Dear design office,

I buy arm prostheses for a public health service, and we are preparing a tender for a powered right hand with its forearm socket. The wearers are medium-sized adults who have lost the hand through the forearm. Two muscle signals control it. Each digit must close on its own, and the thumb must swing from beside the palm to face the fingers under power. We expect to order 300 a year, and bidders are held to measured figures.

From wrist joint to middle fingertip it may be 195 mm long, and 90 mm wide across the knuckles without the thumb. Complete with battery it may weigh 900 g. Our reference limb ends 113 mm below the elbow's widest point. It is 57 mm wide near its end, 74 mm across the elbow and 64 mm just above. From the elbow's widest point to the fingertip we allow 460 mm.

The hand must hold 3 kg in a power grip, stand 75 N across the fingers at their middle joints, and carry a 225 N bag hung in four bent fingers. A grip must hold with the power off. Fingers close within 1.5 s and the thumb swings across within 2 s. Count on 600 grips a day from one charge, for five years.

The wearer sets the wrist's angle with the other hand, and it must stay there with 3 kg held 30 mm off its axis. The same hand must be able to take the prosthetic hand off without tools.

Our clinics stock muscle electrodes of 27 x 18 x 9.5 mm that run on 7.4 V, and 12 V chargers with a 5.5 x 2.1 mm plug. Both must fit. Our workshops must be able to change one digit with hand tools and leave the others in place. For wet or dirty work the wearer pulls on a glove.

Kind regards,
Prosthetics purchasing

# The design

**What the loads ask of each joint**

1. **Powered grip.** 3 kg over five pads is 6 N each. The middle joint follows the knuckle at 1.09 to 1, so a straight long finger needs 6 × (78 + 1.09 × 36) = 0.7 N m at the knuckle, and the little finger 0.65. The thumb's middle joint is fixed: 6 × 70 = 0.42 N m. Its pad reaches 87 mm from the swing axis, which asks 0.52 N m there.

2. **Locked grip.** The bag puts 225 / 4 = 56 N on each finger. At 42 mm that is 2.4 N m, to be held without current.

**Where six motors fit**

3. **Each digit's motor lies in its first segment.** The alternative is to put them all in the palm. Behind the chassis there is 18.4 mm of depth, and finger motors over the thumb's swing motor would need 2 × 10 = 20 mm and a thicker hand, and a finger's drive would stay behind when the finger is changed. A 10 mm motor fits a segment 12.2 mm wide, and the finger then comes off with its drive. Segments are 42 mm long with a 38 mm motor, the little finger's 34 mm with a 30 mm motor.

**A finger that stays shut**

4. **A worm walks round a fixed wheel.** A 25:1 stage that could be driven backwards would leave 2.4 / 25 = 0.096 N m on a gearhead rated at 0.07, so it would need a brake. The worm's lead angle is atan(0.6 / 7) = 4.9°, low enough to hold by friction while its coefficient stays above 0.6 / 7 × cos 20° = 0.08.
   - Torque at one third efficiency: 0.07 × 25 / 3 = 0.58 N m rated and about 1.15 peak. The little finger gives 0.30 and 0.75.
   - Speed: 340 rpm / 25 = 81°/s.
   - The wheel is phosphor bronze and the worm case-hardened 16MnCr5. The bronze teeth are 0.25 mm thicker than standard and the steel thread thinner, because bronze is the weaker.
   - The drive's own thrust is at most 1.15 N m / 7.5 mm = 153 N, the bag's 2.4 N m / 7.5 mm = 320 N. On the worm's 14 mm² end face the bag gives 23 MPa, which flanged plain bushes take.

5. **A tendon bends the middle joint.** A rigid link would pass a blow on the fingertip's back into the worm. The tendon goes slack and the joint folds. It is a UHMWPE loop good for 1,400 N, against an estimated 220 N from the bag. A small tension spring straightens the joint.

**A thumb that can be pushed aside**

6. **The thumb column swings 95° on a 30-tooth worm wheel.** The drive gives 0.38 N m rated and 0.95 peak, at 340 rpm / 30 = 68°/s. A sideways knock on a locked thumb would land on the worm wheel's teeth, so a disc spring presses the wheel on a 20° cone. It slips near 600 N × 0.14 × 5.3 mm / sin 20° = 1.3 N m, above the motor's peak. A Hall sensor reads the column itself, so the angle is still known after a slip.

**The backbone of the palm**

7. **One milled 7075-T6 chassis joins knuckles and wrist.** Beside its lead windows the spine is 12.5 × 5.5 mm, a section modulus of 63 mm³. 75 N at the middle joints acts 124 mm away: 148 MPa. The bag, 42 mm in front, gives 150 MPa, and 180 where an M2 hole leaves 10.5 mm of the width. Yield is about 500. A printed nylon frame of this section would break, so the nylon shells only cover.

**A wrist that turns, holds and lets go**

8. **Turning and holding on are separate.** Three ball plungers of 36 to 60 N press on a ring with nine pockets at 13.8 mm radius. With 45° flanks they hold 1.5 to 2.5 N m before friction, against 0.9 from the load. The ring stays in the socket, so up to 180 N of plunger force never reaches the latch. A bronze slide in the plug's groove keeps the hand on, and a sunk button moves it 1.5 mm to free it. A coaxial contact plug lets the wrist turn without end.

**Limb, battery and leads**

9. **Two sockets, with the battery between them.** The 20 mm thick pack won't fit the palm's 18.4 mm, but there is 122 mm between limb and wrist. The inner socket's two wings close from 74 mm to 64 mm above the elbow. The outer carries the wrist. Two seats 41 mm apart take the bending, and four screws give access to the pack.

10. **Leads follow the joints.** Each digit motor's pair runs beside the motor, past the knuckle axle and through a sleeved hole into the palm. The thumb's pair passes through the hollow swing spindle. The controller senses stalls by motor current, so no encoder leads cross a knuckle. A 4 A fuse protects the supply.

**Making 300 a year**

- Segments, yokes, shells and sockets: powder-printed PA12. Their curved channels and undercuts need no tools, and each socket is made to its limb.
- Chassis, wrist plate, blocks and carriers: milled 7075-T6, with internal corners rounded for the cutter.
- Wheels: bronze, with throated teeth. Worms: turned, hardened, ground and polished.
- Coupling body, cover and lamination ring: turned 6061-T6. Wrist plug: turned 303 stainless.
- Fingertips: moulded NBR for grip, 1,200 a year from one mould shape. The rubber faces of thumb tip and palm take a mould each.
- Bought: gear motors, mitre gears, lined and plastic bushes, dowel and grooved pins, plungers, coaxial contacts, battery, electrodes and switches.

**Assembly and service**

1. Press bushes into each carrier; fit worm and shaft, then the wheel with the finger's tendon pinned in it, axle and stop pin.
2. Fit gear, bush and motor, slide on the segment and drive its two root screws.
3. Draw the tendon through and fit rollers, yoke, spring, outer segment, tip, the thumb's rubber face and hood; add the block and, on a finger, the plug.
4. Screw chassis and plug to the wrist plate. Add the thumb unit, shim it and fit its pivot and stop pins.
5. Fit the four fingers, the board and the shells, the palm's with its rubber face glued on.
6. Equip the inner socket, screw it into the outer, bond in the wrist receiver, fit the button and couple the hand.

To change a finger, take off the shells, one M3 screw and one plug, and unclip its leads. To reach the battery, undo four screws and draw out the inner socket on its slack lead, then unplug it.

**Check against the brief**

- Length 195 mm: met, 95 + 44 + 36 = 175 mm from the wrist plate's underside, or 181 from the turning gap.
- Width 90 mm: met, 78 mm.
- Digits that close one by one and a powered thumb swing: met, with six motors.
- Elbow to fingertip 460 mm: met, 235 + 175 = 410 mm.
- Mass 900 g: to be tested. The budget is 765 g; the pieces add up to about 800 g, which leaves 100 g for the harness named below.
- 3 kg grip: to be tested. Every drive is within its peak, but the fingers and the swing work above their rated torque while they tighten. On a thumb tip and palm of hard PA12 a smooth upright cylinder may slip near 2 kg without the glove, which would miss the target, so both have NBR faces. Before release the 3 kg must be proved on the bare cylinder.
- 75 N across the fingers: chassis 148 MPa; whole hand to be tested.
- 225 N bag: missed on a straight arm. The hand is sized for it, but an estimated 70 to 135 N draws the socket off. Bending the elbow is no way out, for it lays the bag across fingers sized for 75 N. Before release every arm must get a shoulder harness that takes the full 225 N, proved by a pull test. Still to be worked out are its anchors on the outer socket and a strap path that lets the elbow bend. The model doesn't yet have this harness.
- Grip without power: to be tested under vibration.
- Closing in 1.5 s: met, 90 / 81 = 1.1 s. Thumb swing in 2 s: met, 95 / 68 = 1.4 s.
- 600 grips a charge: to be tested. 600 × 2.2 s × 2.7 A is 1.0 Ah, and 16 hours at 35 mA add 0.6, from 2 Ah. An aged pack has no more than these 1.6 Ah: it fades to about 80% in some 500 charges, and five years take 1,800. Pack changes must therefore be planned and agreed with the buyer.
- Five years, 1.1 million grips: to be tested. The return springs' hooks have little reserve; their fatigue at 1.2 N must be worked out, and the wire or hook changed if it falls short.
- Wrist angle: met, at least 1.5 N m against 0.9.
- Removal with one hand: to be tested.
- Reference limb: sizes met, 235 − 122 = 113 mm long and 57, 74 and 64 mm wide; comfort and donning to be tested.
- Electrodes, 7.4 V and charger plug: met, with 27.3 × 18.3 mm openings for the electrodes, a 7.4 V pack and a 5.5 × 2.1 mm socket for 12 V.
- Changing one digit: met for three fingers. To be tested for the little finger, whose plug must pass a 2.7 mm wide groove under the swing motor, and for the thumb, whose leads pass through the swing spindle and need a new plug. If the little finger's plug jams, its groove must be widened; the thumb's new plug must be one that a hand tool can crimp.
- 300 a year: processes suit it; not costed.

Three more weak spots stay open. The knuckles have no slip clutch, so about 70 N on one stretched fingertip would yield the teeth; they need a clutch or stronger teeth. There are no seals, so only the glove keeps water out; one must be chosen that also covers the socket's windows. The wrist coupling doesn't interchange with others in the trade; we must ask the buyer whether it has to.

design.py (build123d, millimetres) builds the pieces and their assembly, and ends with product, the parts list, where each made piece names the folder of its shop programs. Its other words: bodies: what moves as one, the first standing still; joins: how the copies of a body hold; joints: a tree, each at 0 in the pose drawn; stops: copies that meet at the end of a range; couples: gears, screws, belts and cables; followers: pushed along until they touch; springs: their two ends; cables: drawn only; order: each copy with the way it comes from, and how far; show: about six seconds of the product at work; stands: false if it is held, hung or bolted down; mounted: what a wall, door or bench holds; carries: the load of its use; yearly: how many are made in a year; spec: the ratings, loads, sizes and flows of such a product; drives: what moves each axis; tools: tool points with their payload; harnesses: wires and cables with their ends, holds and runs, cut to length. Part 1 of 4:

FILE: design.py
"""Myoelectric right hand with five worm-driven digits and a powered thumb swivel, on its forearm socket."""
import functools
from math import acos, atan, atan2, cos, degrees, dist, hypot, pi, radians, sin, sqrt, tan

from build123d import *


ADD, CUT, KEEP = Mode.ADD, Mode.SUBTRACT, Mode.INTERSECT


def polar(r, angle):
    return r * cos(radians(angle)), r * sin(radians(angle))


# Hand: origin under the wrist plate on the wrist axis, X toward the thumb, Y out of the back, Z toward the fingers
WRIST_HEIGHT = 262
KNUCKLES = [(-27, -2.5, 85), (-10, -0.5, 89.5), (9, 1.5, 95), (30, 0.5, 92.5)]
DIGITS = ["little", "ring", "middle", "index", "thumb"]
BEND = [33, 33, 30, 33, 30]
OPEN, SHUT, THUMB_SHUT = 22, 112, 100
TENDON_RATIO = 1.09
SWIVEL_FOOT, SWIVEL_TILT = (17, -10.2, 0), 8
SWING, SWING_RANGE = 16, 95  # of the thumb, from beside the palm
THUMB_KNUCKLE, THUMB_DROOP, THUMB_TIP_BEND = (0, 16.3, 37.3), 16, 9

# Knuckle block: origin on the knuckle axis
BLOCK_HALF, BLOCK_FRONT, BLOCK_BACK, BLOCK_ROUND = 7, -7.5, 6, 5
BLOCK_TOP, BLOCK_SEAT, THUMB_BLOCK_END = -3.4, -23.5, -21.5
NOSE_Y, LEDGE_Z = -5.4, -10.8
SLOT_HALF, TOE_Y, TOE_Z, SLOT_END = 1.75, -6, -14, -15.8
POCKET_HALF, POCKET_Y, POCKET_END = 4.4, -2.2, -19.5  # room for the gear carrier, which stops on its floor when the digit is open
SHOULDER_Y, SHOULDER_Z = -1.5, -6.5
TONGUE_HALF, TONGUE_Y, TONGUE_END = 3.5, (-0.5, 4), -31
BLOCK_SCREW_Z, BLOCK_SCREW_SEAT = -28, -6.1
WHEEL_SCREW, WHEEL_SCREW_SEAT = (-4.2, -6.6), 4.9
TUNNEL, TUNNEL_D = (5.7, 1.5), 1.6  # for the motor leads
LEAD_TUBE_D, SPINDLE_TUBE_D, LEAD_TUBE_WALL = 1.56, 2.16, 0.05  # polyimide, keeps the leads off the metal
THUMB_SCREW_Y, THUMB_SCREW_SEAT = -4.8, -24.5
LEAD_WINDOW_X, LEAD_WINDOW_Y, LEAD_WINDOW_Z = -3, 3, (-16.8, -12.5)

# Worm drive of a digit: origin on the knuckle axis, Z along the first segment
MODULE, WHEEL_TEETH, WHEEL_WIDTH, WHEEL_GAPS, BACKLASH = 0.6, 25, 3.4, 9, 0.08
TOOTH_GAIN, SWIVEL_TOOTH_GAIN = 0.25, 0.1  # the bronze teeth are so much thicker than standard, and the steel threads thinner
WHEEL_GAP_ANGLES = [k * 360 / WHEEL_TEETH - 90 for k in range(1, WHEEL_GAPS + 1)]
WORM_PITCH_D, WORM_HALF, WORM_HUB_D, WORM_BORE, WORM_FLAT = 7, 3.3, 5.2, 3, 1  # lead angle 4.9 degrees: it holds without power
HOB_OVERSIZE = 0.1  # the wheels are throated for a worm of so much more radius, which keeps the load off the ends of their teeth
WHEEL_TIP_R, WHEEL_DEDENDUM, ROOT_GAP = MODULE * (WHEEL_TEETH / 2 + 1), 1.2, 0.42
WORM_Z = -(MODULE * WHEEL_TEETH + WORM_PITCH_D) / 2
AXLE_D, AXLE_LENGTH, HUB_R = 3, 10, 3
PRESS, PRESS_PLASTIC, SLIP, RUN = 0.02, 0.06, 0.03, 0.04  # holes are so much under what is pressed in, and over what is bonded or runs in them
LEAD_IN = 0.3
CLEAN_UP = 0.01  # what the drill takes out of a printed hole
HEEL_RELIEF, HEEL_RELIEF_D = (TOE_Y - 0.1, LEDGE_Z - 0.6), 1.2
TAIL_NOTCH, TAIL_NOTCH_D = (-7, -8.9), 1.4
FIRST_TIP, LOBE_ANGLE, LOBE_R = -84, 60, 1.4
WHEEL_PIN = polar(WHEEL_TIP_R - LOBE_R, LOBE_ANGLE)
EYE_SLOT, EYE_SLOT_D, EYE_SLOT_WIDTH = (1.3, 8), 9, 1.2  # the tendon's eye lies in the wheel's middle plane, clear of the carrier
STOP_PIN_D, STOP_PIN_R, STOP_SLOT, STOP_SPARE = 2, 4, 2.2, 3  # a pin in the carrier meets the end of a slot in the wheel when the digit is shut
WALL_IN, WALL_OUT, WALL_TOP = 4.3, 6.2, -7.2  # the two bearing walls
THRUST_FLANGE, END_PLAY = 0.75, 0.08
REAR_BUSH, FRONT_BUSH = (WORM_BORE, 4.5, 7, 4), (2, 3.5, WORM_HUB_D, 2.5)  # bore, outside, flange and length
WORM_SEAT = WALL_IN - THRUST_FLANGE
WORM_END, REAR_WALL = WORM_SEAT - END_PLAY / 2, WORM_SEAT + REAR_BUSH[3]
STRAP_Z, WINDOW_TOP, FRAME_HALF = (-17, -15.6), -6.4, 4.2  # the frame closes round the worm
BAR_HALF, BAR_Z, PLATE_TOP, PLATE_FRONT = 4.7, -5.8, 1, 8.4
WHEEL_PLAY = 0.1  # between the carrier's cheeks
CARRIER_SLOT_HALF, CARRIER_SLOT_END = (WHEEL_WIDTH + WHEEL_PLAY) / 2, 8.7  # the cheeks run on the wheel's faces, and take a side moment before the axle tilts in its bore
PLATE_NOTCH, PLATE_NOTCH_D = (7.4, 10.8), 2
MITRE_MODULE, MITRE_TEETH, MITRE_FACE, MITRE_BACK = 0.4, 16, 1.5, 4
MOTOR_Y, MOTOR_D, MOTOR_LONG, MOTOR_SHORT = 13.3, 10, 38, 30
BRUSH_CAP_D, BRUSH_CAP = 7, 1.4  # the leads go round it to their groove, at whatever angle the motor is screwed tight
NOSE_D, NOSE_PITCH, NOSE_LENGTH, SHAFT_D, SHAFT_FLAT, SHAFT_LENGTH = 8, 0.5, 2.5, 2, 0.8, 9.7
WORM_MITRE, MOTOR_MITRE = (2.5, 1, 4.6, 5.5), (SHAFT_D, SHAFT_FLAT, 3, 9)  # bore, flat, hub and mounting distance
GEAR_BUSH_D, GEAR_BUSH_Z, GEAR_BOSS_D, GEAR_WAY_D = NOSE_D - NOSE_PITCH, (-5.2, -1.8), 4.6, 7.1  # this bush keeps the tooth force off the gearhead
WORM_SHAFT_Y = (-5.9, 10.9)
LEAD_R, LEAD_ANGLE = 5.9, 29  # where the leads run beside the motor
ROOT_SCREW, ROOT_SCREW_SEAT, ROOT_SCREW_LEAN = (3.3, 3.8), 4.4, 3  # they lean, so that a driver passes the roller's lugs
HOOK_HALF, HOOK_REACH, HOOK_TOP, SLIT_Z = 3.8, 0.8, 5.9, (5.1, 6.1)
HOOK_R = (5.1, 5.7)  # round the motor
HOOD_PIP, HOOD_PIP_D, HOOD_BOSS_D = (9.4, -1.9), 1.8, 5.4
HOOD_SEAM, HOOD_SEAM_END = (0.4, 0.25), -11  # width and depth

# First segment, hood and outer segment
ROOT_HALF, ROOT_R, ROOT_ROUND, COLLAR_TOP, HOOD_WALL = 7, 20, 6, 6.5, 0.9
TUBE_R, MOTOR_BORE, HEAD_R, HEAD_ROUND = 6.1, 10.3, 5.8, 4
MOTOR_END_ROOM, MOTOR_BACK_ROOM = 0.6, 0.65  # neither printing nor a push of 35 N on the digit's back brings the segment onto its motor
DIMPLE, DIMPLE_D, DIMPLE_DEPTH = (5.5, 3.8), 2.6, 0.3
SEGMENT_LONG, SEGMENT_SHORT = 42, 34
SEGMENTS, LEAD_SIDES = [SEGMENT_SHORT] + 4 * [SEGMENT_LONG], [1, 1, 1, 1, -1]
PIN_D, JOINT_PIN_D, JOINT_BORE, GROOVE_HALF = 1.5, 2, 2.09, 1.5
PIN_HOLE, JOINT_HOLE, ROLLER_BORE = PIN_D - CLEAN_UP, JOINT_PIN_D - CLEAN_UP, 1.7  # drilled to the pins' size: their ridges grip
BOSS_IN, BOSS_R, PRINT_PLAY = 5, 2, 0.2  # bearing bosses inside the cheeks
TENDON_D, CHANNEL_HALF, CHANNEL_Y = 1, 0.9, 7
GUIDE_R, GUIDE_Z, GUIDE_ARC, GUIDE_STRIP = 10, 11.5, (-29, 12), (1.6, 0.2)  # a polished strip lines the rounded mouth of the tendon's channel
GUIDE = Pos(0, CHANNEL_Y - GUIDE_R, GUIDE_Z)
ROLLER, ROLLER_D, ROLLER_WIDTH = (-7.6, -8.7), 3, 4  # from the middle joint, as the next four
JOINT_ROLLER, JOINT_ROLLER_WIDTH = (-3.3, -0.4), 2.5  # carries the tendon over the joint
HEAD_PIN = (2.5, 3.8)
THUMB_PINS = [(2.3, 4), (-2.3, 4)]
STRAIGHT_Z, STRAIGHT_ROUND = 4.2, 2.5  # the yoke meets a shoulder on the head's back when the joint is straight
CHEEK_IN, CHEEK_OUT, CHEEK_R, YOKE_END = 6.3, 7.3, 5, 9.5
YOKE_SPARE = 4  # degrees that the middle joint has left at the knuckle's stop: no stall comes on the tendon
TANG_HALF, TANG_Y, TANG_END = 3, (-3.5, 3.2), 21.2
TENDON_PIN, TANG_PIN = (-0.5, 7.9), (1.5, 19.3)
SLEEVE_SCREWS, SLEEVE_SCREW_SEAT, SLEEVE_END = [(-1.7, 12.3), (-1.7, 16.8)], 3.9, 24.5
PEG_HALF, PEG_Y, PEG_END = 2.3, (-3.4, 0.4), 30.5
RETURN_SPRING_D, RETURN_SPRING_WIRE, RETURN_SPRING_COILS = 2.5, 0.25, 33
RETURN_SPRING_STRETCH, RETURN_SPRING_TENSION = 2.2, 0.25  # mm with the joint straight, and N wound in: it pulls with 0.5 N there and 1.2 N in a fist
# rows: z, half width, palm side, back, fullness
YOKE_ROWS = [(-0.5, 7.2, -4.9, 4.9, 6), (3.5, 7.2, -5.2, 6, 4), (6.5, 6.9, -5.2, 6, 3.2), (YOKE_END, 5.8, -5.2, 5.7, 2.8)]
SLEEVE_ROWS = [(YOKE_END, 5.8, -5.2, 5.7, 2.8), (14.5, 5.3, -5, 5.1, 2.8), (19.5, 4.9, -4.7, 4.6, 2.8), (SLEEVE_END, 4.8, -4.7, 4.7, 2.5)]
TIP_ROWS = [(SLEEVE_END, 4.8, -4.7, 4.7, 2.5), (27, 4.7, -5, 4.2, 2.5), (29.5, 4.3, -5.7, 3, 2.5), (32, 4.3, -6.6, 0.7, 2.8), (34.5, 4.4, -7.2, -0.3, 2.8), (37, 4.1, -7, -1, 2.6), (39.2, 3.1, -6, -1.8, 2.3), (40.2, 1.8, -4.9, -2.6, 2), (40.5, 0.6, -4.1, -3.3, 2)]
THUMB_ROWS = [(YOKE_END, 5.8, -5.2, 5.7, 2.8), (14, 5.4, -5.2, 5.4, 2.8), (19, 5, -4.8, 5, 2.8), (24, 4.8, -4.4, 4.8, 2.8), (30.5, 4.6, -3.4, 4.8, 3), (34, 4, -0.8, 4.8, 2.6), (36.6, 1.8, 2.4, 4.2, 2)]
THUMB_NAIL = [(6, 23.5), (3.5, 25.5, 2), (4.7, 38), (6, 38)]
THUMB_PAD = [(-4.1, 29), (3.5, 37.2), (-4.1, 37.2)]
THUMB_FACE = [(-7, 23), (-2.2, 23), (-2.2, 28.6), (1.9, 33.1), (-4, 38.6), (-7, 38.6)]  # this part of the thumb's tip is rubber
FINGER_NAIL, FINGER_PAD = [(3, 30.3), (-0.9, 32.3, 1.2), (-2.3, 41), (3, 41)], [(-7.6, 33), (-4.6, 41), (-7.6, 41)]
THUMB_LIP_ROWS = [(-8.5, 7.3, -10.3, 6, 2.8), (0, 7.3, -8.5, 6, 2.8), (YOKE_END - 0.5, 5.6, -5, 5.5, 2.8)]

# Thumb column: Z along the swivel axis, Y toward the thumb
FOOT_TOP, FOOT_R = 5.6, 10
PIVOT_D, BUSH_D, BUSH_LENGTH, BUSH_FLANGE_D, BUSH_FLANGE = 4, 5.5, 3, 9.5, 0.75
SHIM_D, SHIM = 8, 0.5  # chosen from 0.1 to 1 at assembly, so that the printed column has 0.1 to 0.2 of end play
COLUMN_R, CORE_R, COLUMN_BOTTOM, COLUMN_TOP, WING_HALF = 10, 8.6, FOOT_TOP + SHIM + BUSH_FLANGE, 53.6, 8.6
PIN_LOCK_ANGLE, PIN_LOCK_Z = 15, 3  # a set screw keeps the swivel pin, which is drawn out by its thread
SWIVEL_STOP_R, SWIVEL_STOP_ANGLES, SWIVEL_STOP_D, SWIVEL_STOP_Z = 6.6, (60, -120), 3.3, (1.1, 10.5)  # two plain pins stand in grooves under the column, and stop it as a couple
SWIVEL_STOP_THREAD, SWIVEL_STOP_PITCH, SWIVEL_STOP_SLOT = 4, 0.5, (1, 0.9)
MAGNET_D, MAGNET_HEIGHT, MAGNET_R, MAGNET_Z = 5, 3, 6.6, 32.5  # the board's Hall sensor reads the swivel's angle from it
WING = [(0, 8), (5, 8), (13, 15, 8), (17.3, 30, 5), (14.5, 35.5, 3), (0, 38)]
WING_RIB, WING_RIB_R, WING_RIB_HEIGHT = [(2, 38), (12, 12)], 4, 0.6
SWIVEL_MODULE, SWIVEL_TEETH, SWIVEL_WIDTH, SWIVEL_WORM_D, SWIVEL_WORM_HALF, SWIVEL_BACKLASH = 0.5, 30, 3, 6, 2.8, 0.06
SWIVEL_HELIX, SWIVEL_TIP_R = degrees(atan(SWIVEL_MODULE / SWIVEL_WORM_D)), SWIVEL_MODULE * (SWIVEL_TEETH / 2 + 1)
SWIVEL_CENTRES = (SWIVEL_MODULE * SWIVEL_TEETH + SWIVEL_WORM_D) / 2
CAP_R, CAP_SKIRT_R, CAP_RELIEF_R, CAP_RELIEF, CAP_HEIGHT = 8.9, 8.15, 7.1, (138, 317), 2.5
CAP_SKIRT_Z, CAP_NOTCH, CAP_NOTCH_Z = -4.4, (27, 100), -3  # from the wheel's upper face, as the clutch's sizes
# Slip clutch: a disc spring presses the wheel on a greased cone with 600 N. It slips at about 1.3 N m, so the thumb can be pushed round by hand.
CONE_R, CONE_ANGLE, CONE_TOP, KEY_Z, KEY_R = 5.75, 20, -0.5, (-4.9, -3.2), 7.2
DISC_SPRING, DISC_FREE, DISC_FITTED, DISC_SEAT = (12.5, 6.2, 0.7), 1, 0.8, -0.3  # DIN 2093 A 12.5
CLUTCH_THREAD, CLUTCH_PITCH, CLUTCH_NUT_D, CLUTCH_NUT_Z = 6, 0.5, 8, (1, 2.4)
HUB_SCREWS, HUB_SCREW_HEAD, HUB_THREAD_Z = [(-5.1, -0.7), (5.1, -0.7)], 4, (44.6, 48.3)
SPINDLE_R, SPINDLE_BORE, SPINDLE_MOUTH, SPINDLE_TOP = PIVOT_D / 2 - 0.02, 2.2, 1.4, 5.4
CAP_OUTLINE = [(CAP_R, CAP_SKIRT_Z), (CAP_R, CAP_HEIGHT - 0.6), (CAP_R - 0.6, CAP_HEIGHT)]
SWIVEL_WORM_BUSH, WORM_WASHER = (3, 4.5, 6.5, 2.5), 1  # bore, outside, flange and length
HOUSING_X, HOUSING_BACK, HOUSING_Z, HOUSING_WALL, WORM_ROOM_D = (7.3, 27.1), 13.2, (47.8, 62.2), 23.3, 7.5
HOUSING_SCREWS, EAR_BACK = [(0.5, 61.6), (22.3, 66)], 5
COMB_SCREW, COMB_EYES, COMB_EYE_Y, COMB_BACK = (10.3, 59.7), {"ring": -4.5, "middle": 6, "thumb": 14, "index": 16.6}, 14.6, 16
EYE_D, EYE_THROAT, SADDLE_EYE = 1.4, 1.1, (-17.5, 45.5)
LUG_R, LUG_UNDER, CAP_ROOM_R = 4.6, 60, 9.3
SWIVEL_NECK_D, SWIVEL_NECK_END = 4.6, -4.3
SWIVEL_HUB_D, SWIVEL_HUB_END, SET_SCREW_Z, SET_SCREW_ANGLE, SWIVEL_WORM_END = 5.6, -7, -5.6, -52, 13.8

# Chassis, wrist plate and shells
CHASSIS_FRONT, CHASSIS_BACK, BRIDGE_FRONT, THUMB_NOTCH_Y, BOSS_END = -2.9, 2.6, -3.4, -2.5, -32.5
CHASSIS_FOOT_X, CHASSIS_FOOT_Y, CHASSIS_FOOT_Z = (-13, 5.5), -9.3, (3.5, 10)
CHASSIS_FOOT_ROOM = 0.2  # to each wall of its seat in the wrist plate: the countersunk screws centre it
CHASSIS_SCREWS = [(-10, 0), (2.4, 0), (-7.4, -6.6), (-0.2, -6.6)]  # two rows take the hand's bending moment
CHASSIS_WINDOWS = [((-13, -7), (12, 19), 2.5), ((-18, -7), (34, 50), 2)]  # for the leads of switch and little finger; the spine beside them bears a wearer who leans on the hand
PALM_SCREW, PALM_SCREW_SEAT = (3, 29.5), -9.6
LINER_SCREWS, LINER_TAB = [(2, 20), (2, 44)], 1.2
SADDLE_SCREW, SADDLE_HALF, SADDLE_BACK = (-22.5, 42), 3, 16.5
BACK_SCREWS, BACK_SCREW_SEAT = [(-22.5, 59), (22.5, 59)], 19
WRIST_SCREW_Z, WRIST_SCREW_SEAT = 4.3, 17.6
PLATE_R, PLATE_HEIGHT, PLATE_BOSS_HEIGHT, PLATE_FLAT, SINK_D = 16.8, 4.5, 7, 15.6, 6.8
LABEL_X, LABEL_Z = (-9, 9), (14, 50)
SEAM = [(-6, -1), (-11.5, 17, 30), (-3, 52.3)]  # between the shells, on the little finger's side
SHELL_WALL, SHELL_GAP = 1.5, 0.2
THUMB_SCALLOP, THUMB_SCALLOP_DEPTH = [(8, 33), (2.8, 41, 15), (2.8, 67), (8, 67)], 0.6  # sinks the palm's edge beside the column
PALM_FACE, PALM_FACE_SINK, PALM_FACE_PROUD = ((-20, -2), (21, 50)), 0.6, 0.6  # rubber, where a gripped cylinder bears on the palm
# rows: z, little side, thumb side, palm, back, widest line, fullness of back and palm, slant of the palm, depth of the knuckle scallops
PALM_ROWS = [
    (-4, -17, 17, -18.5, 18, 0, 2, 2, 0, 0),
    (6, -23.5, 22.5, -19, 19, 0.5, 2.1, 2.1, 0, 0),
    (16, -30, 28, -16.5, 19.5, 2, 2.3, 2.4, 0.03, 0),
    (26, -33.5, 32, -13, 20, 3.5, 2.6, 2.8, 0.07, 0),
    (36, -35.5, 34.5, -9.5, 21, 5, 2.8, 3.2, 0.1, 0),
    (46, -36.5, 36, -6.5, 22, 6, 3, 3.5, 0.12, 0),
    (56, -37.3, 38, -5.3, 22.5, 6, 3.2, 3.8, 0.13, 0),
    (66, -37.5, 39.7, -5.3, 22.5, 5, 3.3, 4.5, 0.1, 0.05),
    (76, -37.2, 40, -7, 22.5, 5, 3.4, 5, 0.05, 0.4),
    (86, -36.6, 39.6, -9, 22.5, 5, 3.5, 5, 0, 0.95),
    (96, -36.2, 39.3, -10, 22.5, 5, 3.5, 5, 0, 1),
    (106, -36, 39, -10, 22.5, 5, 3.5, 5, 0, 1),
]
SCALLOP_CREST, SCALLOP_FLANK, SCALLOP_VALLEY, SCALLOP_ROLL = 22.3, (5, 21.3), 26.8, 22
SWITCH_AT, SWITCH_TURN, SWITCH_SIZE, SWITCH_TRAVEL = (-11.2, -11.3, 12.4), -20, (8.6, 4.4, 4.5), 2
LEVER_SIZE, KNOB_SIZE = (2, 1.5, 2), (3.8, 3.3)

# Control board
BOARD_Y, BOARD_Z, BOARD_THICKNESS = CHASSIS_BACK + 6, 28, 1
BOARD_OUTLINE = [(-19, -10, 1), (21, -10, 1), (23, -8, 1), (23, 13, 1), (-21.5, 13, 1), (-21.5, -6, 1)]
BOARD_HOLES = [(-18.7, 2.5), (-2.5, 2.5)]
MOTOR_SOCKETS = {"little": -17.5, "swivel": -11, "ring": -4.5, "middle": 6, "thumb": 12.5, "index": 19}
WRIST_SOCKET, SWITCH_SOCKET = 0, -13.5

# Wrist coupling and socket
COLLAR_D, COLLAR_HEIGHT = 34, 6
JOURNAL_D, PLUG_BORE, PLUG_GROOVE_D, PLUG_GROOVE_Z, PLUG_END = 15, 10, 12.4, (-31.15, -27.8), -35
PLUG_SCREW_R, PLUG_SCREW_ANGLES = 12.8, (45, 135, 270)
LEAD_SLOT_HALF, LEAD_SLOT_Y, LEAD_SLOT_DEPTH = 3, (3.6, 11.5), 4
DRIVE_HEX, HEX_ROUND, DETENT_RING_D, DETENT_RING_Z = 17, 0.8, 33, (-11.5, -8.3)  # the ring stays in the socket and takes the plungers' force, so that none comes on the latch
DETENT_R, DETENTS, DETENT_D, BALL_D, BALL_ANGLES = 13.8, 9, 3.6, 4.5, (90, 210, 330)  # about 2.7 N m, against 0.9 from the payload
BALL_Z = DETENT_RING_Z[0] + DETENT_D / 2 - BALL_D / 2 / sin(radians(45))
PLUNGER_D, PLUNGER_LENGTH, PLUNGER_STROKE, PLUNGER_Z = 8, 16, 1.5, DETENT_RING_Z[0] - 0.25
COUPLING_D, COUPLING_RIM, COUPLING_TOP, COUPLING_BOTTOM, COUPLING_TURN = 42, -7.5, DETENT_RING_Z[0] - 0.2, -31, 80
COVER_BORE, COVER_THREAD, COVER_PITCH, COVER_END, THREAD_RELIEF = 27, 39, 0.75, -18, 1.5
WRIST_BUSH_D, WRIST_BUSH_LENGTH, COUPLING_SCREW_R = 17, 15, 16
RETAINER_HALF, RETAINER_THICKNESS, RETAINER_TRAVEL, RETAINER_NOTCH = 10.9, 3, 1.5, -11
RETAINER_SPRING_D, RETAINER_SPRING_WIRE, RETAINER_PLAY = 2.8, 0.4, 0.15
RETAINER_Z = COUPLING_BOTTOM + RETAINER_THICKNESS / 2
BUTTON_D, BUTTON_HEAD, BUTTON_STEM_D, BUTTON_THREAD, RELEASE_HOLE_D = 10, (3.2, 4.6), 2.7, 4, 3  # it lies sunk in the socket's wall, where nothing brushes it
RING_D, RING_BOTTOM, RING_HOLE_D, RING_PEG, RING_PEG_D = 45, -35.5, 17, polar(18.5, -28), 3
COAX_SCREW_R, COAX_TOP, COAX_SHOULDER, COAX_FLOAT = 12, PLUG_END + 16.5, (3, 2), 0.25  # the contact plug floats on shoulder screws, and carries none of the hand's load
COAX_D, COAX_PLAY = 5, 0.15  # the plug still turns in its bushing when both are warm and damp; their sprung contacts span the gap
SOCKET_END, SOCKET_WALL = -185, 1.8
SOCKET_PROFILE = [(24.2, -8), (26.8, -38), (33, -83), (38.8, -138), (40, SOCKET_END)]
LINER_R, LINER_TOP, ELECTRODE_Z, ELECTRODE_SIZE = 28.5, -122, -158, (9.5, 18, 27)
# The room for the limb: 74 wide at the elbow's epicondyles and 64 above them, where the brim's two wings hold the prosthesis on
LIMB_ROWS = [(LINER_TOP, 5, -5, 5, 2), (-125, 16, -16, 16, 2), (-133, 24.5, -24, 24, 2), (-146, LINER_R, -27, 27, 2), (-172, LINER_R, -29, 29, 2), (-205, 32.5, -31, 33, 2.1),
             (-235, 37, -29, 36, 2.2), (-252, 32, -29, 34, 2.3), (-WRIST_HEIGHT - 3, 35, -30, 35, 2.3)]
BRIM_WALL, BRIM_ROLL, BRIM_PROUD = 2.5, 2, 0.3  # the edge is rolled outward to that radius, and stands a little proud of the skin side
BRIM = [(-45, -198), (-20, -198, 20), (-11, 1.5 - WRIST_HEIGHT, 12), (15, 1.5 - WRIST_HEIGHT, 12), (16, -216, 16), (45, -216)]  # cut low for the elbow's crease and point, so that the wings spring
LINER_SEATS = [(36, (-142, -135)), (38, (SOCKET_END, -174))]  # radius and span of the two seats that take the bending between the sockets
SOCKET_SCREW_R, SOCKET_SCREW_Z, SOCKET_SCREW_ANGLES = 39.8, -178.5, (45, 135, 225, 315)  # they free the inner socket, and with it the battery
BATTERY_GAP, BATTERY_SQUEEZE, SLEEVE_HEIGHT, POCKET_DEPTH = 1.5, 0.65, 20, 22  # the foam is squeezed by 30 %
BATTERY_SIZE, BATTERY_Z, BATTERY_PAD = (20, 34, 52), LINER_TOP + 4, 2
JACK_X, JACK_Z, PANEL_LEAN, PANEL_HALF, PANEL_WALL, MAIN_SWITCH_AT = -28.2, -82, 7.7, 8, 3, (-15, 0, -4.2)  # on the inner socket, behind two windows of the outer
POWER_BOARD_X, POWER_BOARD_Z, POWER_BOARD_HALF, POWER_BOARD_HOLES = 17, -101, 18, [(-15, -15), (15, -15), (0, 2)]


def both(half):
    return -half, half


def profile(plane, corners):
    """A closed outline through corners (u, v) or (u, v, radius)."""
    with BuildSketch(plane) as sketch:
        with BuildLine():
            Polyline(*[c[:2] for c in corners], close=True)
        make_face()
        for u, v, radius in [c for c in corners if len(c) == 3]:
            fillet(sketch.vertices().sort_by_distance((u, v, 0))[0], radius)
    return sketch.sketch


def slab_x(corners, x, mode=ADD):
    """An outline in (y, z), extruded over the span x."""
    extrude(profile(Plane.YZ.offset(x[0]), corners), x[1] - x[0], dir=(1, 0, 0), mode=mode)


def slab_y(corners, y, mode=ADD):
    """An outline in (x, z), extruded over the span y."""
    extrude(profile(Plane.XZ.offset(-y[0]), corners), y[1] - y[0], dir=(0, 1, 0), mode=mode)


def slab_z(corners, z, mode=ADD):
    """An outline in (x, y), extruded over the span z."""
    extrude(profile(Plane.XY.offset(z[0]), corners), z[1] - z[0], dir=(0, 0, 1), mode=mode)


def turned(corners, mode=ADD):
    """An outline in (r, z), revolved about Z."""
    revolve(profile(Plane.XZ, corners), Axis.Z, mode=mode)


def oblong(u, v, radius):
    return [(u[0], v[0], radius), (u[1], v[0], radius), (u[1], v[1], radius), (u[0], v[1], radius)]


def arc_slot(plane, r, start, end, width):
    with BuildSketch(plane) as sketch:
        with BuildLine(mode=Mode.PRIVATE):
            track = CenterArc((0, 0), r, start, end - start)
        SlotArc(track, width)
    return sketch.sketch


def brick(x, y, z, mode=ADD):
    with Locations((x[0], y[0], z[0])):
        Box(x[1] - x[0], y[1] - y[0], z[1] - z[0], align=Align.MIN, mode=mode)


def round_x(d, at, x, mode=CUT):
    """A hole, or with ADD a boss, along X at (y, z)."""
    with Locations((sum(x) / 2, *at)):
        Cylinder(d / 2, x[1] - x[0], rotation=(0, 90, 0), mode=mode)


def round_y(d, at, y, mode=CUT):
    with Locations((at[0], sum(y) / 2, at[1])):
        Cylinder(d / 2, y[1] - y[0], rotation=(90, 0, 0), mode=mode)


def round_z(d, at, z, mode=CUT):
    with Locations((*at, sum(z) / 2)):
        Cylinder(d / 2, z[1] - z[0], mode=mode)


def full(angle, n):
    """The point of a unit superellipse at that angle; n = 2 is a circle, 6 nearly a square."""
    u, v = polar(1, angle)
    r = (abs(u) ** n + abs(v) ** n) ** (-1 / n)
    return u * r, v * r


def ring_face(points, angles):
    return Face(Wire([Edge.make_spline([Vector(p) for p in points], periodic=True, parameters=[*angles, angles[0] + 360])]))


def oval(z, half, y0, y1, n, mid=None, n_back=None):
    """A section of a finger."""
    mid = (y0 + y1) / 2 if mid is None else mid
    angles = range(-90, 270, 15)
    unit = [full(a, n_back if n_back and 0 < a < 180 else n) for a in angles]
    return ring_face([(half * u, mid + v * (y1 - mid if v > 0 else mid - y0), z) for u, v in unit], angles)


def faired(rows, count=16):
    """Sections at even steps on curves that pass through the rows and never overshoot them."""
    steps = [dist(a[:4], b[:4]) for a, b in zip(rows, rows[1:])]
    rates = [[(v - u) / h for u, v in zip(a, b)] for a, b, h in zip(rows, rows[1:], steps)]
    slopes = [rates[0], *([2 * p * q / (p + q) if p * q > 0 else 0 for p, q in zip(a, b)] for a, b in zip(rates, rates[1:])), rates[-1]]
    sections = []
    for i in range(count):
        s, k = i * sum(steps) / (count - 1), 0
        while k < len(steps) - 1 and s > steps[k]:
            s, k = s - steps[k], k + 1
        t, h = s / steps[k], steps[k]
        sections.append(oval(*[a + (b - a) * t * t * (3 - 2 * t) + h * t * (1 - t) * (p - t * (p + q)) for a, b, p, q in zip(rows[k], rows[k + 1], slopes[k], slopes[k + 1])]))
    return sections


def flank(module, teeth, backlash, heights):
    """Radius and half tooth angle of a 20 degree involute, at heights in modules above the pitch circle."""
    pitch_r, involute = module * teeth / 2, lambda a: tan(a) - a
    base_r, half = pitch_r * cos(radians(20)), (pi * module / 2 - backlash) / 2 / pitch_r + involute(radians(20))
    return [(r, degrees(half - involute(acos(min(1, base_r / r))))) for r in (pitch_r + h * module for h in heights)]


@functools.cache
def tooth_gap(module, teeth, worm_d, gain, width, dedendum=1.25, narrowest=0):
    """One gap of a throated worm wheel that turns about X. Each section is the involute that rolls on the worm's section there."""
    pitch_r, hob_r, slope, involute = module * teeth / 2, worm_d / 2 + HOB_OVERSIZE, tan(radians(20)), lambda a: tan(a) - a

    def gap_flank(x, side):
        reach = hypot(hob_r, x)
        root_r = pitch_r + hob_r - sqrt((hob_r + dedendum * module) ** 2 - x ** 2)
        half = (pi * module / 2 - gain) / 2 - (reach - hob_r) * slope + side * module / 2 * atan(x / hob_r)
        pressure = atan(slope * hob_r / reach + side * module / 2 * x / reach ** 2)
        least = narrowest / 2 + side * x * module / worm_d
        angle = lambda r: max(half / pitch_r - involute(pressure) + involute(acos(min(1, pitch_r * cos(pressure) / r))), least / r)
        return [polar(r, side * degrees(angle(r))) for r in (root_r + (pitch_r + 1.1 * module - root_r) * k / 7 for k in range(8))]

    with BuildPart() as gap:
        for k in range(-3, 4):
            x = k * (width / 2 + 0.1) / 3
            with BuildSketch(Plane.YZ.offset(x)):
                with BuildLine():
                    lower = Spline(*gap_flank(x, -1))
                    upper = Spline(*gap_flank(x, 1))
                    Line(lower @ 0, upper @ 0)
                    Line(lower @ 1, upper @ 1)
                make_face()
        loft()
    return gap.part


def worm_groove(module, pitch_d, wider):
    """One right-hand turn of a worm's groove."""
    lead, slope = pi * module, tan(radians(20))
    side = [(pitch_d / 2 + h * module, lead / 4 + wider / 2 + h * module * slope) for h in (-1.25, 1.2)]
    with BuildPart() as groove:
        with BuildLine() as path:
            Helix(lead, lead, pitch_d / 2)
        sweep(profile(Plane.XZ, side + [(r, -z) for r, z in side[::-1]]), path.line, is_frenet=True)
    return groove.part


@functools.cache
def barrel(radius, half, edge):
    """A drum about X with rounded rims."""
    with BuildPart() as drum:
        revolve(profile(Plane.XY, [(-half, 0), (-half, -radius, edge), (half, -radius, edge), (half, 0)]), Axis.X)
    return drum.part


# Frames
HAND = Pos(0, 0, WRIST_HEIGHT)
SWIVEL = Pos(SWIVEL_FOOT) * Rot(-SWIVEL_TILT, 0, 0)
COLUMN = HAND * SWIVEL * Rot(0, 0, -90 - SWING)
THUMB_SEAT = Pos(THUMB_KNUCKLE) * Rot(-90 - THUMB_DROOP, 0, 0)
SWIVEL_DRIVE = SWIVEL * Pos(0, SWIVEL_CENTRES, COLUMN_TOP + SWIVEL_WIDTH / 2) * Rot(0, 90, 0)
SWIVEL_WORM_AT = (SWIVEL_DRIVE.position.Y, SWIVEL_DRIVE.position.Z)
WHEEL_FACE = COLUMN_TOP + SWIVEL_WIDTH
MAGNET = Rot(0, 0, 180 + SWING_RANGE / 2) * Pos(MAGNET_R, 0, MAGNET_Z) * Rot(0, 90, 0)
PIN_LOCK = SWIVEL * Rot(0, 0, PIN_LOCK_ANGLE) * Pos(0, 0, PIN_LOCK_Z) * Rot(0, 90, 0)
PANEL = Pos(JACK_X, 0, JACK_Z) * Rot(0, PANEL_LEAN - 90, 0)
MAIN_SWITCH = PANEL * Pos(MAIN_SWITCH_AT) * Rot(0, 0, 90)
POWER_BOARD = Plane((POWER_BOARD_X, 0, POWER_BOARD_Z), (0, 1, 0), (1, 0, 0)).location
SOCKET_SCREWS = [Rot(0, 0, angle) * Pos(SOCKET_SCREW_R, 0, SOCKET_SCREW_Z) * Rot(0, 90, 0) for angle in SOCKET_SCREW_ANGLES]
SWITCH = Pos(SWITCH_AT) * Rot(0, 0, SWITCH_TURN) * Rot(90, 0, 0)
ROOT_SCREWS = [Pos(x, ROOT_SCREW[1], PLATE_TOP) * Rot(ROOT_SCREW_LEAN, 0, 0) for x in both(ROOT_SCREW[0])]


# Digits
def block_section(half=BLOCK_HALF, back=BLOCK_BACK):
    return [(-half, back), (-half, BLOCK_FRONT, BLOCK_ROUND), (half, BLOCK_FRONT, BLOCK_ROUND), (half, back)]


@functools.cache
def block_body(end):
    with BuildPart() as body:
        slab_z(block_section(), (end, BLOCK_TOP))
        slab_x([(BLOCK_FRONT, LEDGE_Z - 1), (NOSE_Y, BLOCK_TOP), (BLOCK_FRONT - 1, BLOCK_TOP)], both(BLOCK_HALF), CUT)  # bevelled nose
        brick(both(BLOCK_HALF), (SHOULDER_Y, BLOCK_BACK), (SHOULDER_Z, 0), CUT)
        slab_y(oblong(both(POCKET_HALF), (POCKET_END, 0), 1.6), (POCKET_Y, BLOCK_BACK), CUT)
        slab_y(oblong(both(SLOT_HALF), (SLOT_END, 0), 1.6), (TOE_Y, POCKET_Y), CUT)  # the wheel's toe bears on this floor
        brick(both(SLOT_HALF), (BLOCK_FRONT, TOE_Y), (LEDGE_Z, 0), CUT)
        round_x(2, WHEEL_SCREW, (-BLOCK_HALF, 0))  # M2
        round_x(2.1, WHEEL_SCREW, (0, BLOCK_HALF))
        round_x(4.2, WHEEL_SCREW, (WHEEL_SCREW_SEAT, BLOCK_HALF))
    return body.part


def make_knuckle_block():
    with BuildPart() as block:
        add(block_body(BLOCK_SEAT))
        slab_y([(-TONGUE_HALF, BLOCK_SEAT), (-TONGUE_HALF, TONGUE_END, 2), (TONGUE_HALF, TONGUE_END, 2), (TONGUE_HALF, BLOCK_SEAT)], TONGUE_Y)
        round_y(3, (0, BLOCK_SCREW_Z), TONGUE_Y)  # M3
        round_z(TUNNEL_D, TUNNEL, (BLOCK_SEAT, 0))
    return block.part


def thumb_block_side(grow=0):
    end = THUMB_BLOCK_END
    return [(BLOCK_FRONT, 5), (BLOCK_FRONT, end, 0.8), (BLOCK_BACK + grow, end, 5), (BLOCK_BACK + grow, 5)]


def make_thumb_block():
    with BuildPart() as block:
        add(block_body(THUMB_BLOCK_END))
        slab_x(thumb_block_side(), both(BLOCK_HALF), KEEP)
        round_z(3, (0, THUMB_SCREW_Y), (THUMB_BLOCK_END, SLOT_END + 2))  # M3
        round_z(TUNNEL_D, (-TUNNEL[0], TUNNEL[1]), (LEAD_WINDOW_Z[1] - 2, 0))
        slab_x(oblong((BLOCK_FRONT - 3, LEAD_WINDOW_Y), LEAD_WINDOW_Z, 1.6), (-BLOCK_HALF, LEAD_WINDOW_X), CUT)
        with Locations(THUMB_SEAT.inverse()):
            for at in HUB_SCREWS:
                round_z(2.4, at, (HUB_THREAD_Z[1], COLUMN_TOP))
                round_z(2, at, HUB_THREAD_Z)  # M2
                round_z(1.6, at, (HUB_THREAD_Z[0] - 0.8, COLUMN_TOP))
    return block.part


@functools.cache
def wheel_blank(shut):
    start, end = OPEN - STOP_SPARE - 90, shut - 90 - degrees((STOP_SLOT - STOP_PIN_D) / 2 / STOP_PIN_R)
    tail = [(0, 0), polar(HUB_R, 170), (-3.3, -2.6, 3), (-5.4, -4.2, 1), (-7.1, LEDGE_Z), (TOE_Y, LEDGE_Z), (TOE_Y, TOE_Z, 0.6), (-2.4, TOE_Z, 0.6),
            (-2.4, -12, 1), (-3.2, -9.5, 0.6), (-2.7, -8.5, 0.6), (-1.4, -7.9), (0.2, -6.6, 0.6), polar(WHEEL_TIP_R, FIRST_TIP)]
    back = LOBE_ANGLE + degrees(acos((HUB_R - LOBE_R) / (WHEEL_TIP_R - LOBE_R)))
    with BuildPart() as wheel:
        with BuildSketch(Plane.YZ):
            with BuildLine():
                rim = CenterArc((0, 0), WHEEL_TIP_R, FIRST_TIP, LOBE_ANGLE - FIRST_TIP)
                lobe = CenterArc(WHEEL_PIN, LOBE_R, LOBE_ANGLE, back - LOBE_ANGLE)
                hub = CenterArc((0, 0), HUB_R, back, 170 - back)
                Line(lobe @ 1, hub @ 0)
                Polyline(hub @ 1, (0, 0), rim @ 0)
            make_face()
        extrude(amount=WHEEL_WIDTH / 2, both=True)
        slab_x(tail, both(WHEEL_WIDTH / 2))
        round_x(AXLE_D + RUN, (0, 0), both(WHEEL_WIDTH))
        round_x(TAIL_NOTCH_D, TAIL_NOTCH, both(WHEEL_WIDTH))
        round_x(2.05, WHEEL_SCREW, both(WHEEL_WIDTH))
        round_x(HEEL_RELIEF_D, HEEL_RELIEF, both(WHEEL_WIDTH))  # clears the block's edge
        extrude(arc_slot(Plane.YZ, STOP_PIN_R, start, end, STOP_SLOT), WHEEL_WIDTH, both=True, mode=CUT)
    return wheel.part


def sector(shut):
    """A fixed worm wheel with helical, throated teeth."""
    gap = tooth_gap(MODULE, WHEEL_TEETH, WORM_PITCH_D, TOOTH_GAIN, WHEEL_WIDTH, WHEEL_DEDENDUM, ROOT_GAP)
    with BuildPart() as wheel:
        add(wheel_blank(shut))
        add([Rot(angle, 0, 0) * gap for angle in WHEEL_GAP_ANGLES], mode=CUT)
    return wheel.part


def make_worm_wheel():
    with BuildPart() as wheel:
        add(sector(SHUT))
        round_x(EYE_SLOT_D, EYE_SLOT, both(EYE_SLOT_WIDTH / 2))
        round_x(PIN_D + 0.05, WHEEL_PIN, both(WHEEL_WIDTH))
    return wheel.part


def make_thumb_wheel():
    return sector(THUMB_SHUT)


def root_outline(front, radius=0.3):
    return [(-ROOT_HALF, front, radius), (ROOT_HALF, front, radius), (ROOT_HALF, ROOT_R, ROOT_ROUND), (-ROOT_HALF, ROOT_R, ROOT_ROUND)]


def hook_section(reach=0, grow=0):
    """The carrier's hook behind the motor, or with a reach its lip."""
    with BuildSketch(Pos(0, MOTOR_Y)) as section:
        with Locations((0, reach)):
            Circle(HOOK_R[1] + grow)
        Circle(HOOK_R[0], mode=CUT)
        Rectangle(2 * (HOOK_HALF + grow), ROOT_R, align=(Align.CENTER, Align.MIN), mode=KEEP)
    return section.sketch


def make_gear_carrier():
    stop_face = lambda y: (y, (y * cos(radians(OPEN)) - POCKET_Y) / sin(radians(OPEN)))  # lies on the block's floor when the digit is open
    frame = [(0, 0), (MOTOR_Y - 4, 0), (MOTOR_Y - 4, BAR_Z), (REAR_WALL, BAR_Z, 1.05), (REAR_WALL, STRAP_Z[0], 3.5), (-WALL_OUT, STRAP_Z[0], 2.5), stop_face(-WALL_OUT), stop_face(-2.5)]
    window = [(-WALL_IN, STRAP_Z[1], 1.05), (WALL_IN, STRAP_Z[1], 1.05), (WALL_IN, WINDOW_TOP, 1.05), (-WALL_IN, WINDOW_TOP, 2)]
    bar_end, seat = MOTOR_Y + BAR_HALF, (0, MOTOR_Y)
    with BuildPart() as carrier:
        slab_x(frame, both(FRAME_HALF))
        slab_x(window, both(FRAME_HALF), CUT)
        round_x(2 * HUB_R, (0, 0), both(FRAME_HALF), ADD)  # lugs
        slab_z([(-BAR_HALF, HUB_R), (BAR_HALF, HUB_R), (BAR_HALF, bar_end, 4.6), (-BAR_HALF, bar_end, 4.6)], (BAR_Z, PLATE_TOP))
        slab_z(root_outline(PLATE_FRONT), (0, PLATE_TOP))
        for x in both(PLATE_NOTCH[0]):
            round_z(PLATE_NOTCH_D, (x, PLATE_NOTCH[1]), (0, PLATE_TOP))
        for reach, z in ((0, PLATE_TOP), (HOOK_REACH, SLIT_Z[0] + SLIP)):
            extrude(Pos(0, 0, z) * hook_section(reach), HOOK_TOP - z, dir=(0, 0, 1))
        slab_z(oblong(both(CARRIER_SLOT_HALF), (-8, CARRIER_SLOT_END), 1.05), (WALL_TOP, HUB_R), CUT)
        round_y(REAR_BUSH[1] - PRESS, (0, WORM_Z), (0, CARRIER_SLOT_END))
        round_y(FRONT_BUSH[1] - PRESS, (0, WORM_Z), (-CARRIER_SLOT_END, 0))
        with Locations(Plane.YZ.offset(FRAME_HALF)):
            for d, z in ((AXLE_D, 0), (STOP_PIN_D, -STOP_PIN_R)):
                with Locations((0, z)):
                    CounterSinkHole((d + SLIP) / 2, d / 2 + LEAD_IN, 2 * FRAME_HALF, 90)
        with Locations((*seat, PLATE_TOP)):
            CounterSinkHole(NOSE_D / 2, NOSE_D / 2 + LEAD_IN, NOSE_LENGTH + 0.8, 90)  # M8 x 0.5 for the gearhead's nose
        round_z(GEAR_BUSH_D, seat, (GEAR_BUSH_Z[0], 0))
        round_z(GEAR_WAY_D, seat, (BAR_Z, 0))
        with Locations(*ROOT_SCREWS):
            round_z(1.6, (0, 0), (-4.4, 0.1))  # M1.6
            round_z(1.25, (0, 0), (-5, 0))
        for side in (-1, 1):
            round_x(HOOD_PIP_D + 0.2, HOOD_PIP, sorted((side * FRAME_HALF, side * BAR_HALF)))
    return carrier.part


def d_section(d, flat):
    with BuildSketch() as section:
        Circle(d / 2)
        with Locations((flat + d / 2, 0)):
            Rectangle(d, d, mode=CUT)
    return section.sketch


def make_worm():
    tip_r, hub_r = WORM_PITCH_D / 2 + MODULE, WORM_HUB_D / 2
    groove = worm_groove(MODULE, WORM_PITCH_D, TOOTH_GAIN + BACKLASH)
    with BuildPart() as worm:
        turned([(0, -WORM_END), (hub_r, -WORM_END), (hub_r, -WORM_HALF), (tip_r, -WORM_HALF), (tip_r, WORM_HALF), (hub_r, WORM_HALF), (hub_r, WORM_END), (0, WORM_END)])
        for turn in range(-3, 3):
            add(Pos(0, 0, turn * pi * MODULE) * groove, mode=CUT)
        extrude(d_section(WORM_BORE, WORM_FLAT + RUN / 2), WORM_END, both=True, mode=CUT)
    return worm.part


WORM_SHAFT_RADII = [(d - RUN) / 2 for d in (FRONT_BUSH[0], WORM_BORE, WORM_MITRE[0])]
WORM_SHAFT_STEPS = (-WORM_HALF, MOTOR_Y - WORM_MITRE[3])


def worm_shaft_outline():
    (journal, body, seat), (y0, y3), (y1, y2) = WORM_SHAFT_RADII, WORM_SHAFT_Y, WORM_SHAFT_STEPS
    return [(0, y0), (journal - 0.2, y0), (journal, y0 + LEAD_IN), (journal, y1), (body - 0.2, y1), (body, y1 + LEAD_IN), (body, y2), (seat, y2), (seat, y3 - LEAD_IN), (seat - 0.2, y3), (0, y3)]


def make_worm_shaft():
    """Slides through bush and worm by hand, up to the end of its long flat."""
    with BuildPart() as shaft:
        turned(worm_shaft_outline())
        brick((WORM_FLAT, 2), both(2), (WORM_SHAFT_Y[0], WORM_END), CUT)
        brick((WORM_MITRE[1], 2), both(2), (WORM_SHAFT_STEPS[1], WORM_SHAFT_Y[1]), CUT)
    return shaft.part


def bush_outline(bore, d, flange_d, length):
    return [(d / 2 - 0.15, length), (d / 2, length - LEAD_IN), (d / 2, THRUST_FLANGE), (flange_d / 2, THRUST_FLANGE), (flange_d / 2, 0), (bore / 2, 0), (bore / 2, length)]


def flanged_bush(sizes):
    """Stands on its flange."""
    with BuildPart() as bush:
        turned(bush_outline(*sizes))
    return bush.part


def make_rear_bush():
    return flanged_bush(REAR_BUSH)


def make_front_bush():
    return flanged_bush(FRONT_BUSH)


def gear_bush_outline():
    (low, top), face, r, bore = GEAR_BUSH_Z, WORM_Z + MITRE_BACK + SLIP, (GEAR_BUSH_D - SLIP) / 2, (MOTOR_MITRE[2] + SLIP) / 2
    return [(GEAR_BOSS_D / 2, face), (GEAR_BOSS_D / 2, low), (r, low), (r, top), (bore, top), (bore, face)]


def make_gear_bush():
    with BuildPart() as bush:
        turned(gear_bush_outline())
    return bush.part

@functools.cache
def tube(length, finger, grow=0):
    """The outside of a first segment: round on the back, deeper on the palm side for tendon and leads."""
    rows = [(COLLAR_TOP - 1, 10, 0.5, 0.5), (7.4, 8.6, 0.35, 0.5), (9, 8.1, 0.25, 0.5), (13, 7.6, -0.05, 0.5), (length - 8, 7.3, -0.05, 0.5),
            *[(length + z, depth, -0.05, 0.5) for z, depth in ([(-5, 7), (-3, 5.5)] if finger else [(-3.4, 7)])], (length - 1, 5.5, -0.15, 0.15)]
    with BuildPart() as body:
        loft([oval(z, TUBE_R + flare + grow, MOTOR_Y - depth - grow, MOTOR_Y + TUBE_R + back + grow, 2.8, MOTOR_Y, 2) for z, depth, flare, back in rows], ruled=True)
    return body.part


def yoke_window():
    return oblong(both(CHEEK_IN), (-12, STRAIGHT_Z), STRAIGHT_ROUND)


def upright_slot(centres, width):
    with BuildSketch() as slot:
        SlotCenterToCenter(centres, width, 90)
    return slot.sketch


def motor_room(d, top):
    """Oblong, so that the segment passes the hook's lip and is then pushed under it. It widens toward the motor's tail, where the segment gives most."""
    ends = [Pos(0, MOTOR_Y + (back - HOOK_REACH) / 2, z) * upright_slot(back + HOOK_REACH, d) for z, back in ((PLATE_TOP, 0), (top, MOTOR_BACK_ROOM))]
    loft(ends, ruled=True, mode=CUT)


def first_segment(length, finger=True):
    at = lambda p: (MOTOR_Y + p[0], length + p[1])
    motor_end, roller_y, roller_z = length - SEGMENT_LONG + PLATE_TOP + MOTOR_LONG, *at(ROLLER)
    lead_side = LEAD_SIDES[0 if finger else 4]
    with BuildPart() as shoulder:
        loft([oval(z, half, -3, back, 2, 0, n) for z, half, back, n in ((-1.5, 5.9, 6.2, 2), (1.5, 6, 6.2, 2.4), (STRAIGHT_Z + 0.3, 5.9, 5.9, 2.8))])
        slab_y(yoke_window(), (0, 8), KEEP)
    with BuildPart() as channel:  # for the tendon
        brick(both(CHANNEL_HALF), (CHANNEL_Y - 1.5, MOTOR_Y), (PLATE_TOP, GUIDE_Z + polar(GUIDE_R, GUIDE_ARC[1] + 1)[1]))
        with Locations(GUIDE):
            round_x(2 * GUIDE_R, (0, 0), both(CHANNEL_HALF))
        brick(both(CHANNEL_HALF), (CHANNEL_Y, MOTOR_Y), (GUIDE_Z + 1, roller_z))
    with BuildPart() as segment:
        slab_z(root_outline(0.3, 2.5), (PLATE_TOP, COLLAR_TOP))
        fillet(segment.edges().group_by(Axis.Z)[-1], 0.4)
        slab_x([(0, 4), (2.5, COLLAR_TOP + 0.1), (0, COLLAR_TOP + 0.1)], both(ROOT_HALF), CUT)
        add(tube(length, finger))
        add(Pos(0, MOTOR_Y, length) * barrel(HEAD_R if finger else TUBE_R, TUBE_R, HEAD_ROUND))
        if finger:
            add(Pos(0, MOTOR_Y, length) * shoulder.part)
            slab_x([(roller_y + 2.9, roller_z + 1.7), (roller_y - 1.6, roller_z + 1.7, 1.5), (roller_y - 1.6, roller_z - 1.5, 1.5), (roller_y + 2.9, roller_z - 4.8)], both(4))  # roller lugs
            brick(both(ROLLER_WIDTH / 2 + 0.15), (0, MOTOR_Y), (roller_z - 1.9, motor_end), CUT)
            brick(both(4.1), (0, MOTOR_Y), (roller_z + 1.7, motor_end), CUT)
            slab_x([at(p) for p in [(-8, -3.1), (-2.2, -3.1), (-2.2, 1.3), (0, 1.8), (3.3, 2.2), (3.3, 8), (-8, 8)]], both(GROOVE_HALF), CUT)  # for tendon and spring
            round_z(2 * GROOVE_HALF, (0, MOTOR_Y + 3.3), (length + 2.2, length + 8))
            round_x(ROLLER_D + 2 * PRINT_PLAY, at(JOINT_ROLLER), both(GROOVE_HALF))
            add(channel.part, mode=CUT)
        for pin in [ROLLER, JOINT_ROLLER, HEAD_PIN] if finger else THUMB_PINS:
            round_x(PIN_HOLE, at(pin), both(ROOT_HALF))
        round_x(JOINT_HOLE, at((0, 0)), both(ROOT_HALF))
        half = BOSS_R + PRINT_PLAY if finger else ROOT_HALF
        for side in (-1, 1):
            slab_x(oblong((MOTOR_Y - half, MOTOR_Y + half), (length - BOSS_R - PRINT_PLAY, length + 10), BOSS_R), sorted((side * (BOSS_IN - PRINT_PLAY), side * ROOT_HALF)), CUT)
            round_x(DIMPLE_D, DIMPLE, sorted((side * (ROOT_HALF - DIMPLE_DEPTH), side * ROOT_HALF)))
        motor_room(MOTOR_BORE, motor_end)
        motor_room(BRUSH_CAP_D + 0.8, motor_end + MOTOR_END_ROOM)
        round_x(2 * HUB_R + 0.5, (0, 0), both(ROOT_HALF))
        slab_x([(0, 0), (0, 3.9), (5.6, 6), (9, 6), (9, 0)], both(WHEEL_WIDTH / 2 + PRINT_PLAY), CUT)  # room for the wheel
        slab_y([(lead_side * x, z) for x, z in ((1.8, 0), (6.15, 0), (6.15, 4.2), (3.4, 8), (1.8, 8))], (6.4, 9.4), CUT)  # the leads swing out here
        x, y = polar(LEAD_R, lead_side * LEAD_ANGLE - 90)
        round_z(1.8, (x, MOTOR_Y + y), (PLATE_TOP, motor_end))
        extrude(hook_section(grow=0.15), SLIT_Z[1], dir=(0, 0, 1), mode=CUT)
        slab_y(oblong(both(HOOK_HALF + 0.5), SLIT_Z, 0.48), (MOTOR_Y, ROOT_R), CUT)
        with Locations(*ROOT_SCREWS):
            round_z(1.8, (0, 0), (-1, ROOT_SCREW_SEAT))
            round_z(3.3, (0, 0), (ROOT_SCREW_SEAT, 16))
    return segment.part


def make_first_segment():
    return first_segment(SEGMENT_LONG)


def make_short_segment():
    return first_segment(SEGMENT_SHORT)


def make_thumb_segment():
    return first_segment(SEGMENT_LONG, finger=False)


def make_knuckle_hood():
    """Snaps over the axle's ends and into the carrier, and its rim bears on the carrier's plate."""
    inside = ROOT_HALF - HOOD_WALL
    with BuildPart() as hood:
        add(barrel(ROOT_R, ROOT_HALF, ROOT_ROUND))
        add(barrel(ROOT_R - HOOD_WALL, inside, ROOT_ROUND - HOOD_WALL), mode=CUT)
        slab_x([(0, 0), (ROOT_R + 1, 0), (ROOT_R + 1, -ROOT_R - 1), (1.5, -ROOT_R - 1), (4.3, -7.5, 3), polar(HUB_R - 0.1, -110)], both(ROOT_HALF), KEEP)
        for side in (-1, 1):
            round_x(2 * HUB_R, (0, 0), sorted((side * inside, side * ROOT_HALF)), ADD)
            round_x(HOOD_BOSS_D, (0, 0), sorted((side * (FRAME_HALF + PRINT_PLAY), side * inside)), ADD)
            brick(sorted((side * (BAR_HALF + 0.05), side * inside)), (PLATE_FRONT, 12), (2 * HOOD_PIP[1], 0))  # pads beside the carrier
            brick(sorted((side * (inside - HOOD_SEAM[1]), side * inside)), (PLATE_FRONT - 0.4, PLATE_FRONT + 0.8), (HOOD_SEAM_END - 0.5, 0))
            brick(sorted((side * (ROOT_HALF - HOOD_SEAM[1]), side * ROOT_HALF)), (PLATE_FRONT, PLATE_FRONT + HOOD_SEAM[0]), (HOOD_SEAM_END, 0), CUT)  # seam down the side, on a rib
            round_x(HOOD_PIP_D, (HOOD_PIP[0], HOOD_PIP[1] - 0.1), sorted((side * (BAR_HALF - 0.45), side * inside)), ADD)  # draws the rim onto the plate
        round_x(AXLE_D + 0.05, (0, 0), both(AXLE_LENGTH / 2 + PRINT_PLAY))
    return hood.part


def yoke(finger):
    bend = TENDON_RATIO * (SHUT - OPEN) + YOKE_SPARE if finger else THUMB_TIP_BEND
    segment = Rot(-bend, 0, 0) * Pos(0, -MOTOR_Y, -SEGMENT_LONG)
    with BuildPart() as lip:
        loft([oval(*row) for row in THUMB_LIP_ROWS])
        slab_y(oblong(both(4.4), (THUMB_LIP_ROWS[0][0] + 0.1, YOKE_END + 3), 2.5), (-12, -2), KEEP)
    with BuildPart() as fork:
        loft([oval(*row) for row in YOKE_ROWS])
        add(barrel(CHEEK_R, CHEEK_OUT, 0.7))
        brick(both(CHEEK_IN), both(8), (-8, 1), CUT)
        if finger:
            slab_y(yoke_window(), (0, 8), CUT)
        else:
            add(lip.part)  # covers the fixed joint
        add(barrel((HEAD_R if finger else TUBE_R) + 0.35, CHEEK_IN, HEAD_ROUND), mode=CUT)
        add(segment * tube(SEGMENT_LONG, finger, 0.2), mode=CUT)
        slab_z(oblong(both(TANG_HALF), TANG_Y, 1), (YOKE_END - 0.5, TANG_END))
        chamfer(fork.edges().group_by(Axis.Z)[-1], 0.4)
        for span in ((-CHEEK_IN, -BOSS_IN), (BOSS_IN, CHEEK_IN)):
            if finger:
                round_x(2 * BOSS_R, (0, 0), span, ADD)
            else:
                with Locations(Rot(-bend, 0, 0)):
                    brick(span, both(3.7), (-BOSS_R, 5.3))
        round_x(JOINT_BORE, (0, 0), both(CHEEK_OUT))
        for side in (-1, 1):
            round_x(5, (0, 0), sorted((side * (CHEEK_OUT - 0.15), side * CHEEK_OUT)))
        for screw in SLEEVE_SCREWS:
            round_x(1.3, screw, both(TANG_HALF))
        if finger:
            brick(both(GROOVE_HALF), (-0.2, 8), (0, TANG_END), CUT)  # spring slot
            brick(both(GROOVE_HALF), (-8, 0), (0, YOKE_END + 0.3), CUT)  # tendon slot
            round_x(JOINT_HOLE, TENDON_PIN, both(CHEEK_OUT))
            round_x(PIN_HOLE, TANG_PIN, both(TANG_HALF))
        else:
            with Locations(Rot(-bend, 0, 0)):
                for pin in THUMB_PINS:
                    round_x(PIN_HOLE, pin, both(CHEEK_OUT))
    return fork.part


def make_finger_yoke():
    return yoke(True)


def make_thumb_yoke():
    return yoke(False)


def sleeve(rows):
    with BuildPart() as body:
        loft(faired(rows))
        slab_z(oblong((-TANG_HALF - 0.3, TANG_HALF), (TANG_Y[0] - 0.15, TANG_Y[1] + 0.15), 1), (YOKE_END, TANG_END + 0.3), CUT)  # the screws draw it against one side
        for screw in SLEEVE_SCREWS:
            round_x(1.8, screw, (0, CHEEK_OUT))
            round_x(3.4, screw, (SLEEVE_SCREW_SEAT, CHEEK_OUT))
    return body.part
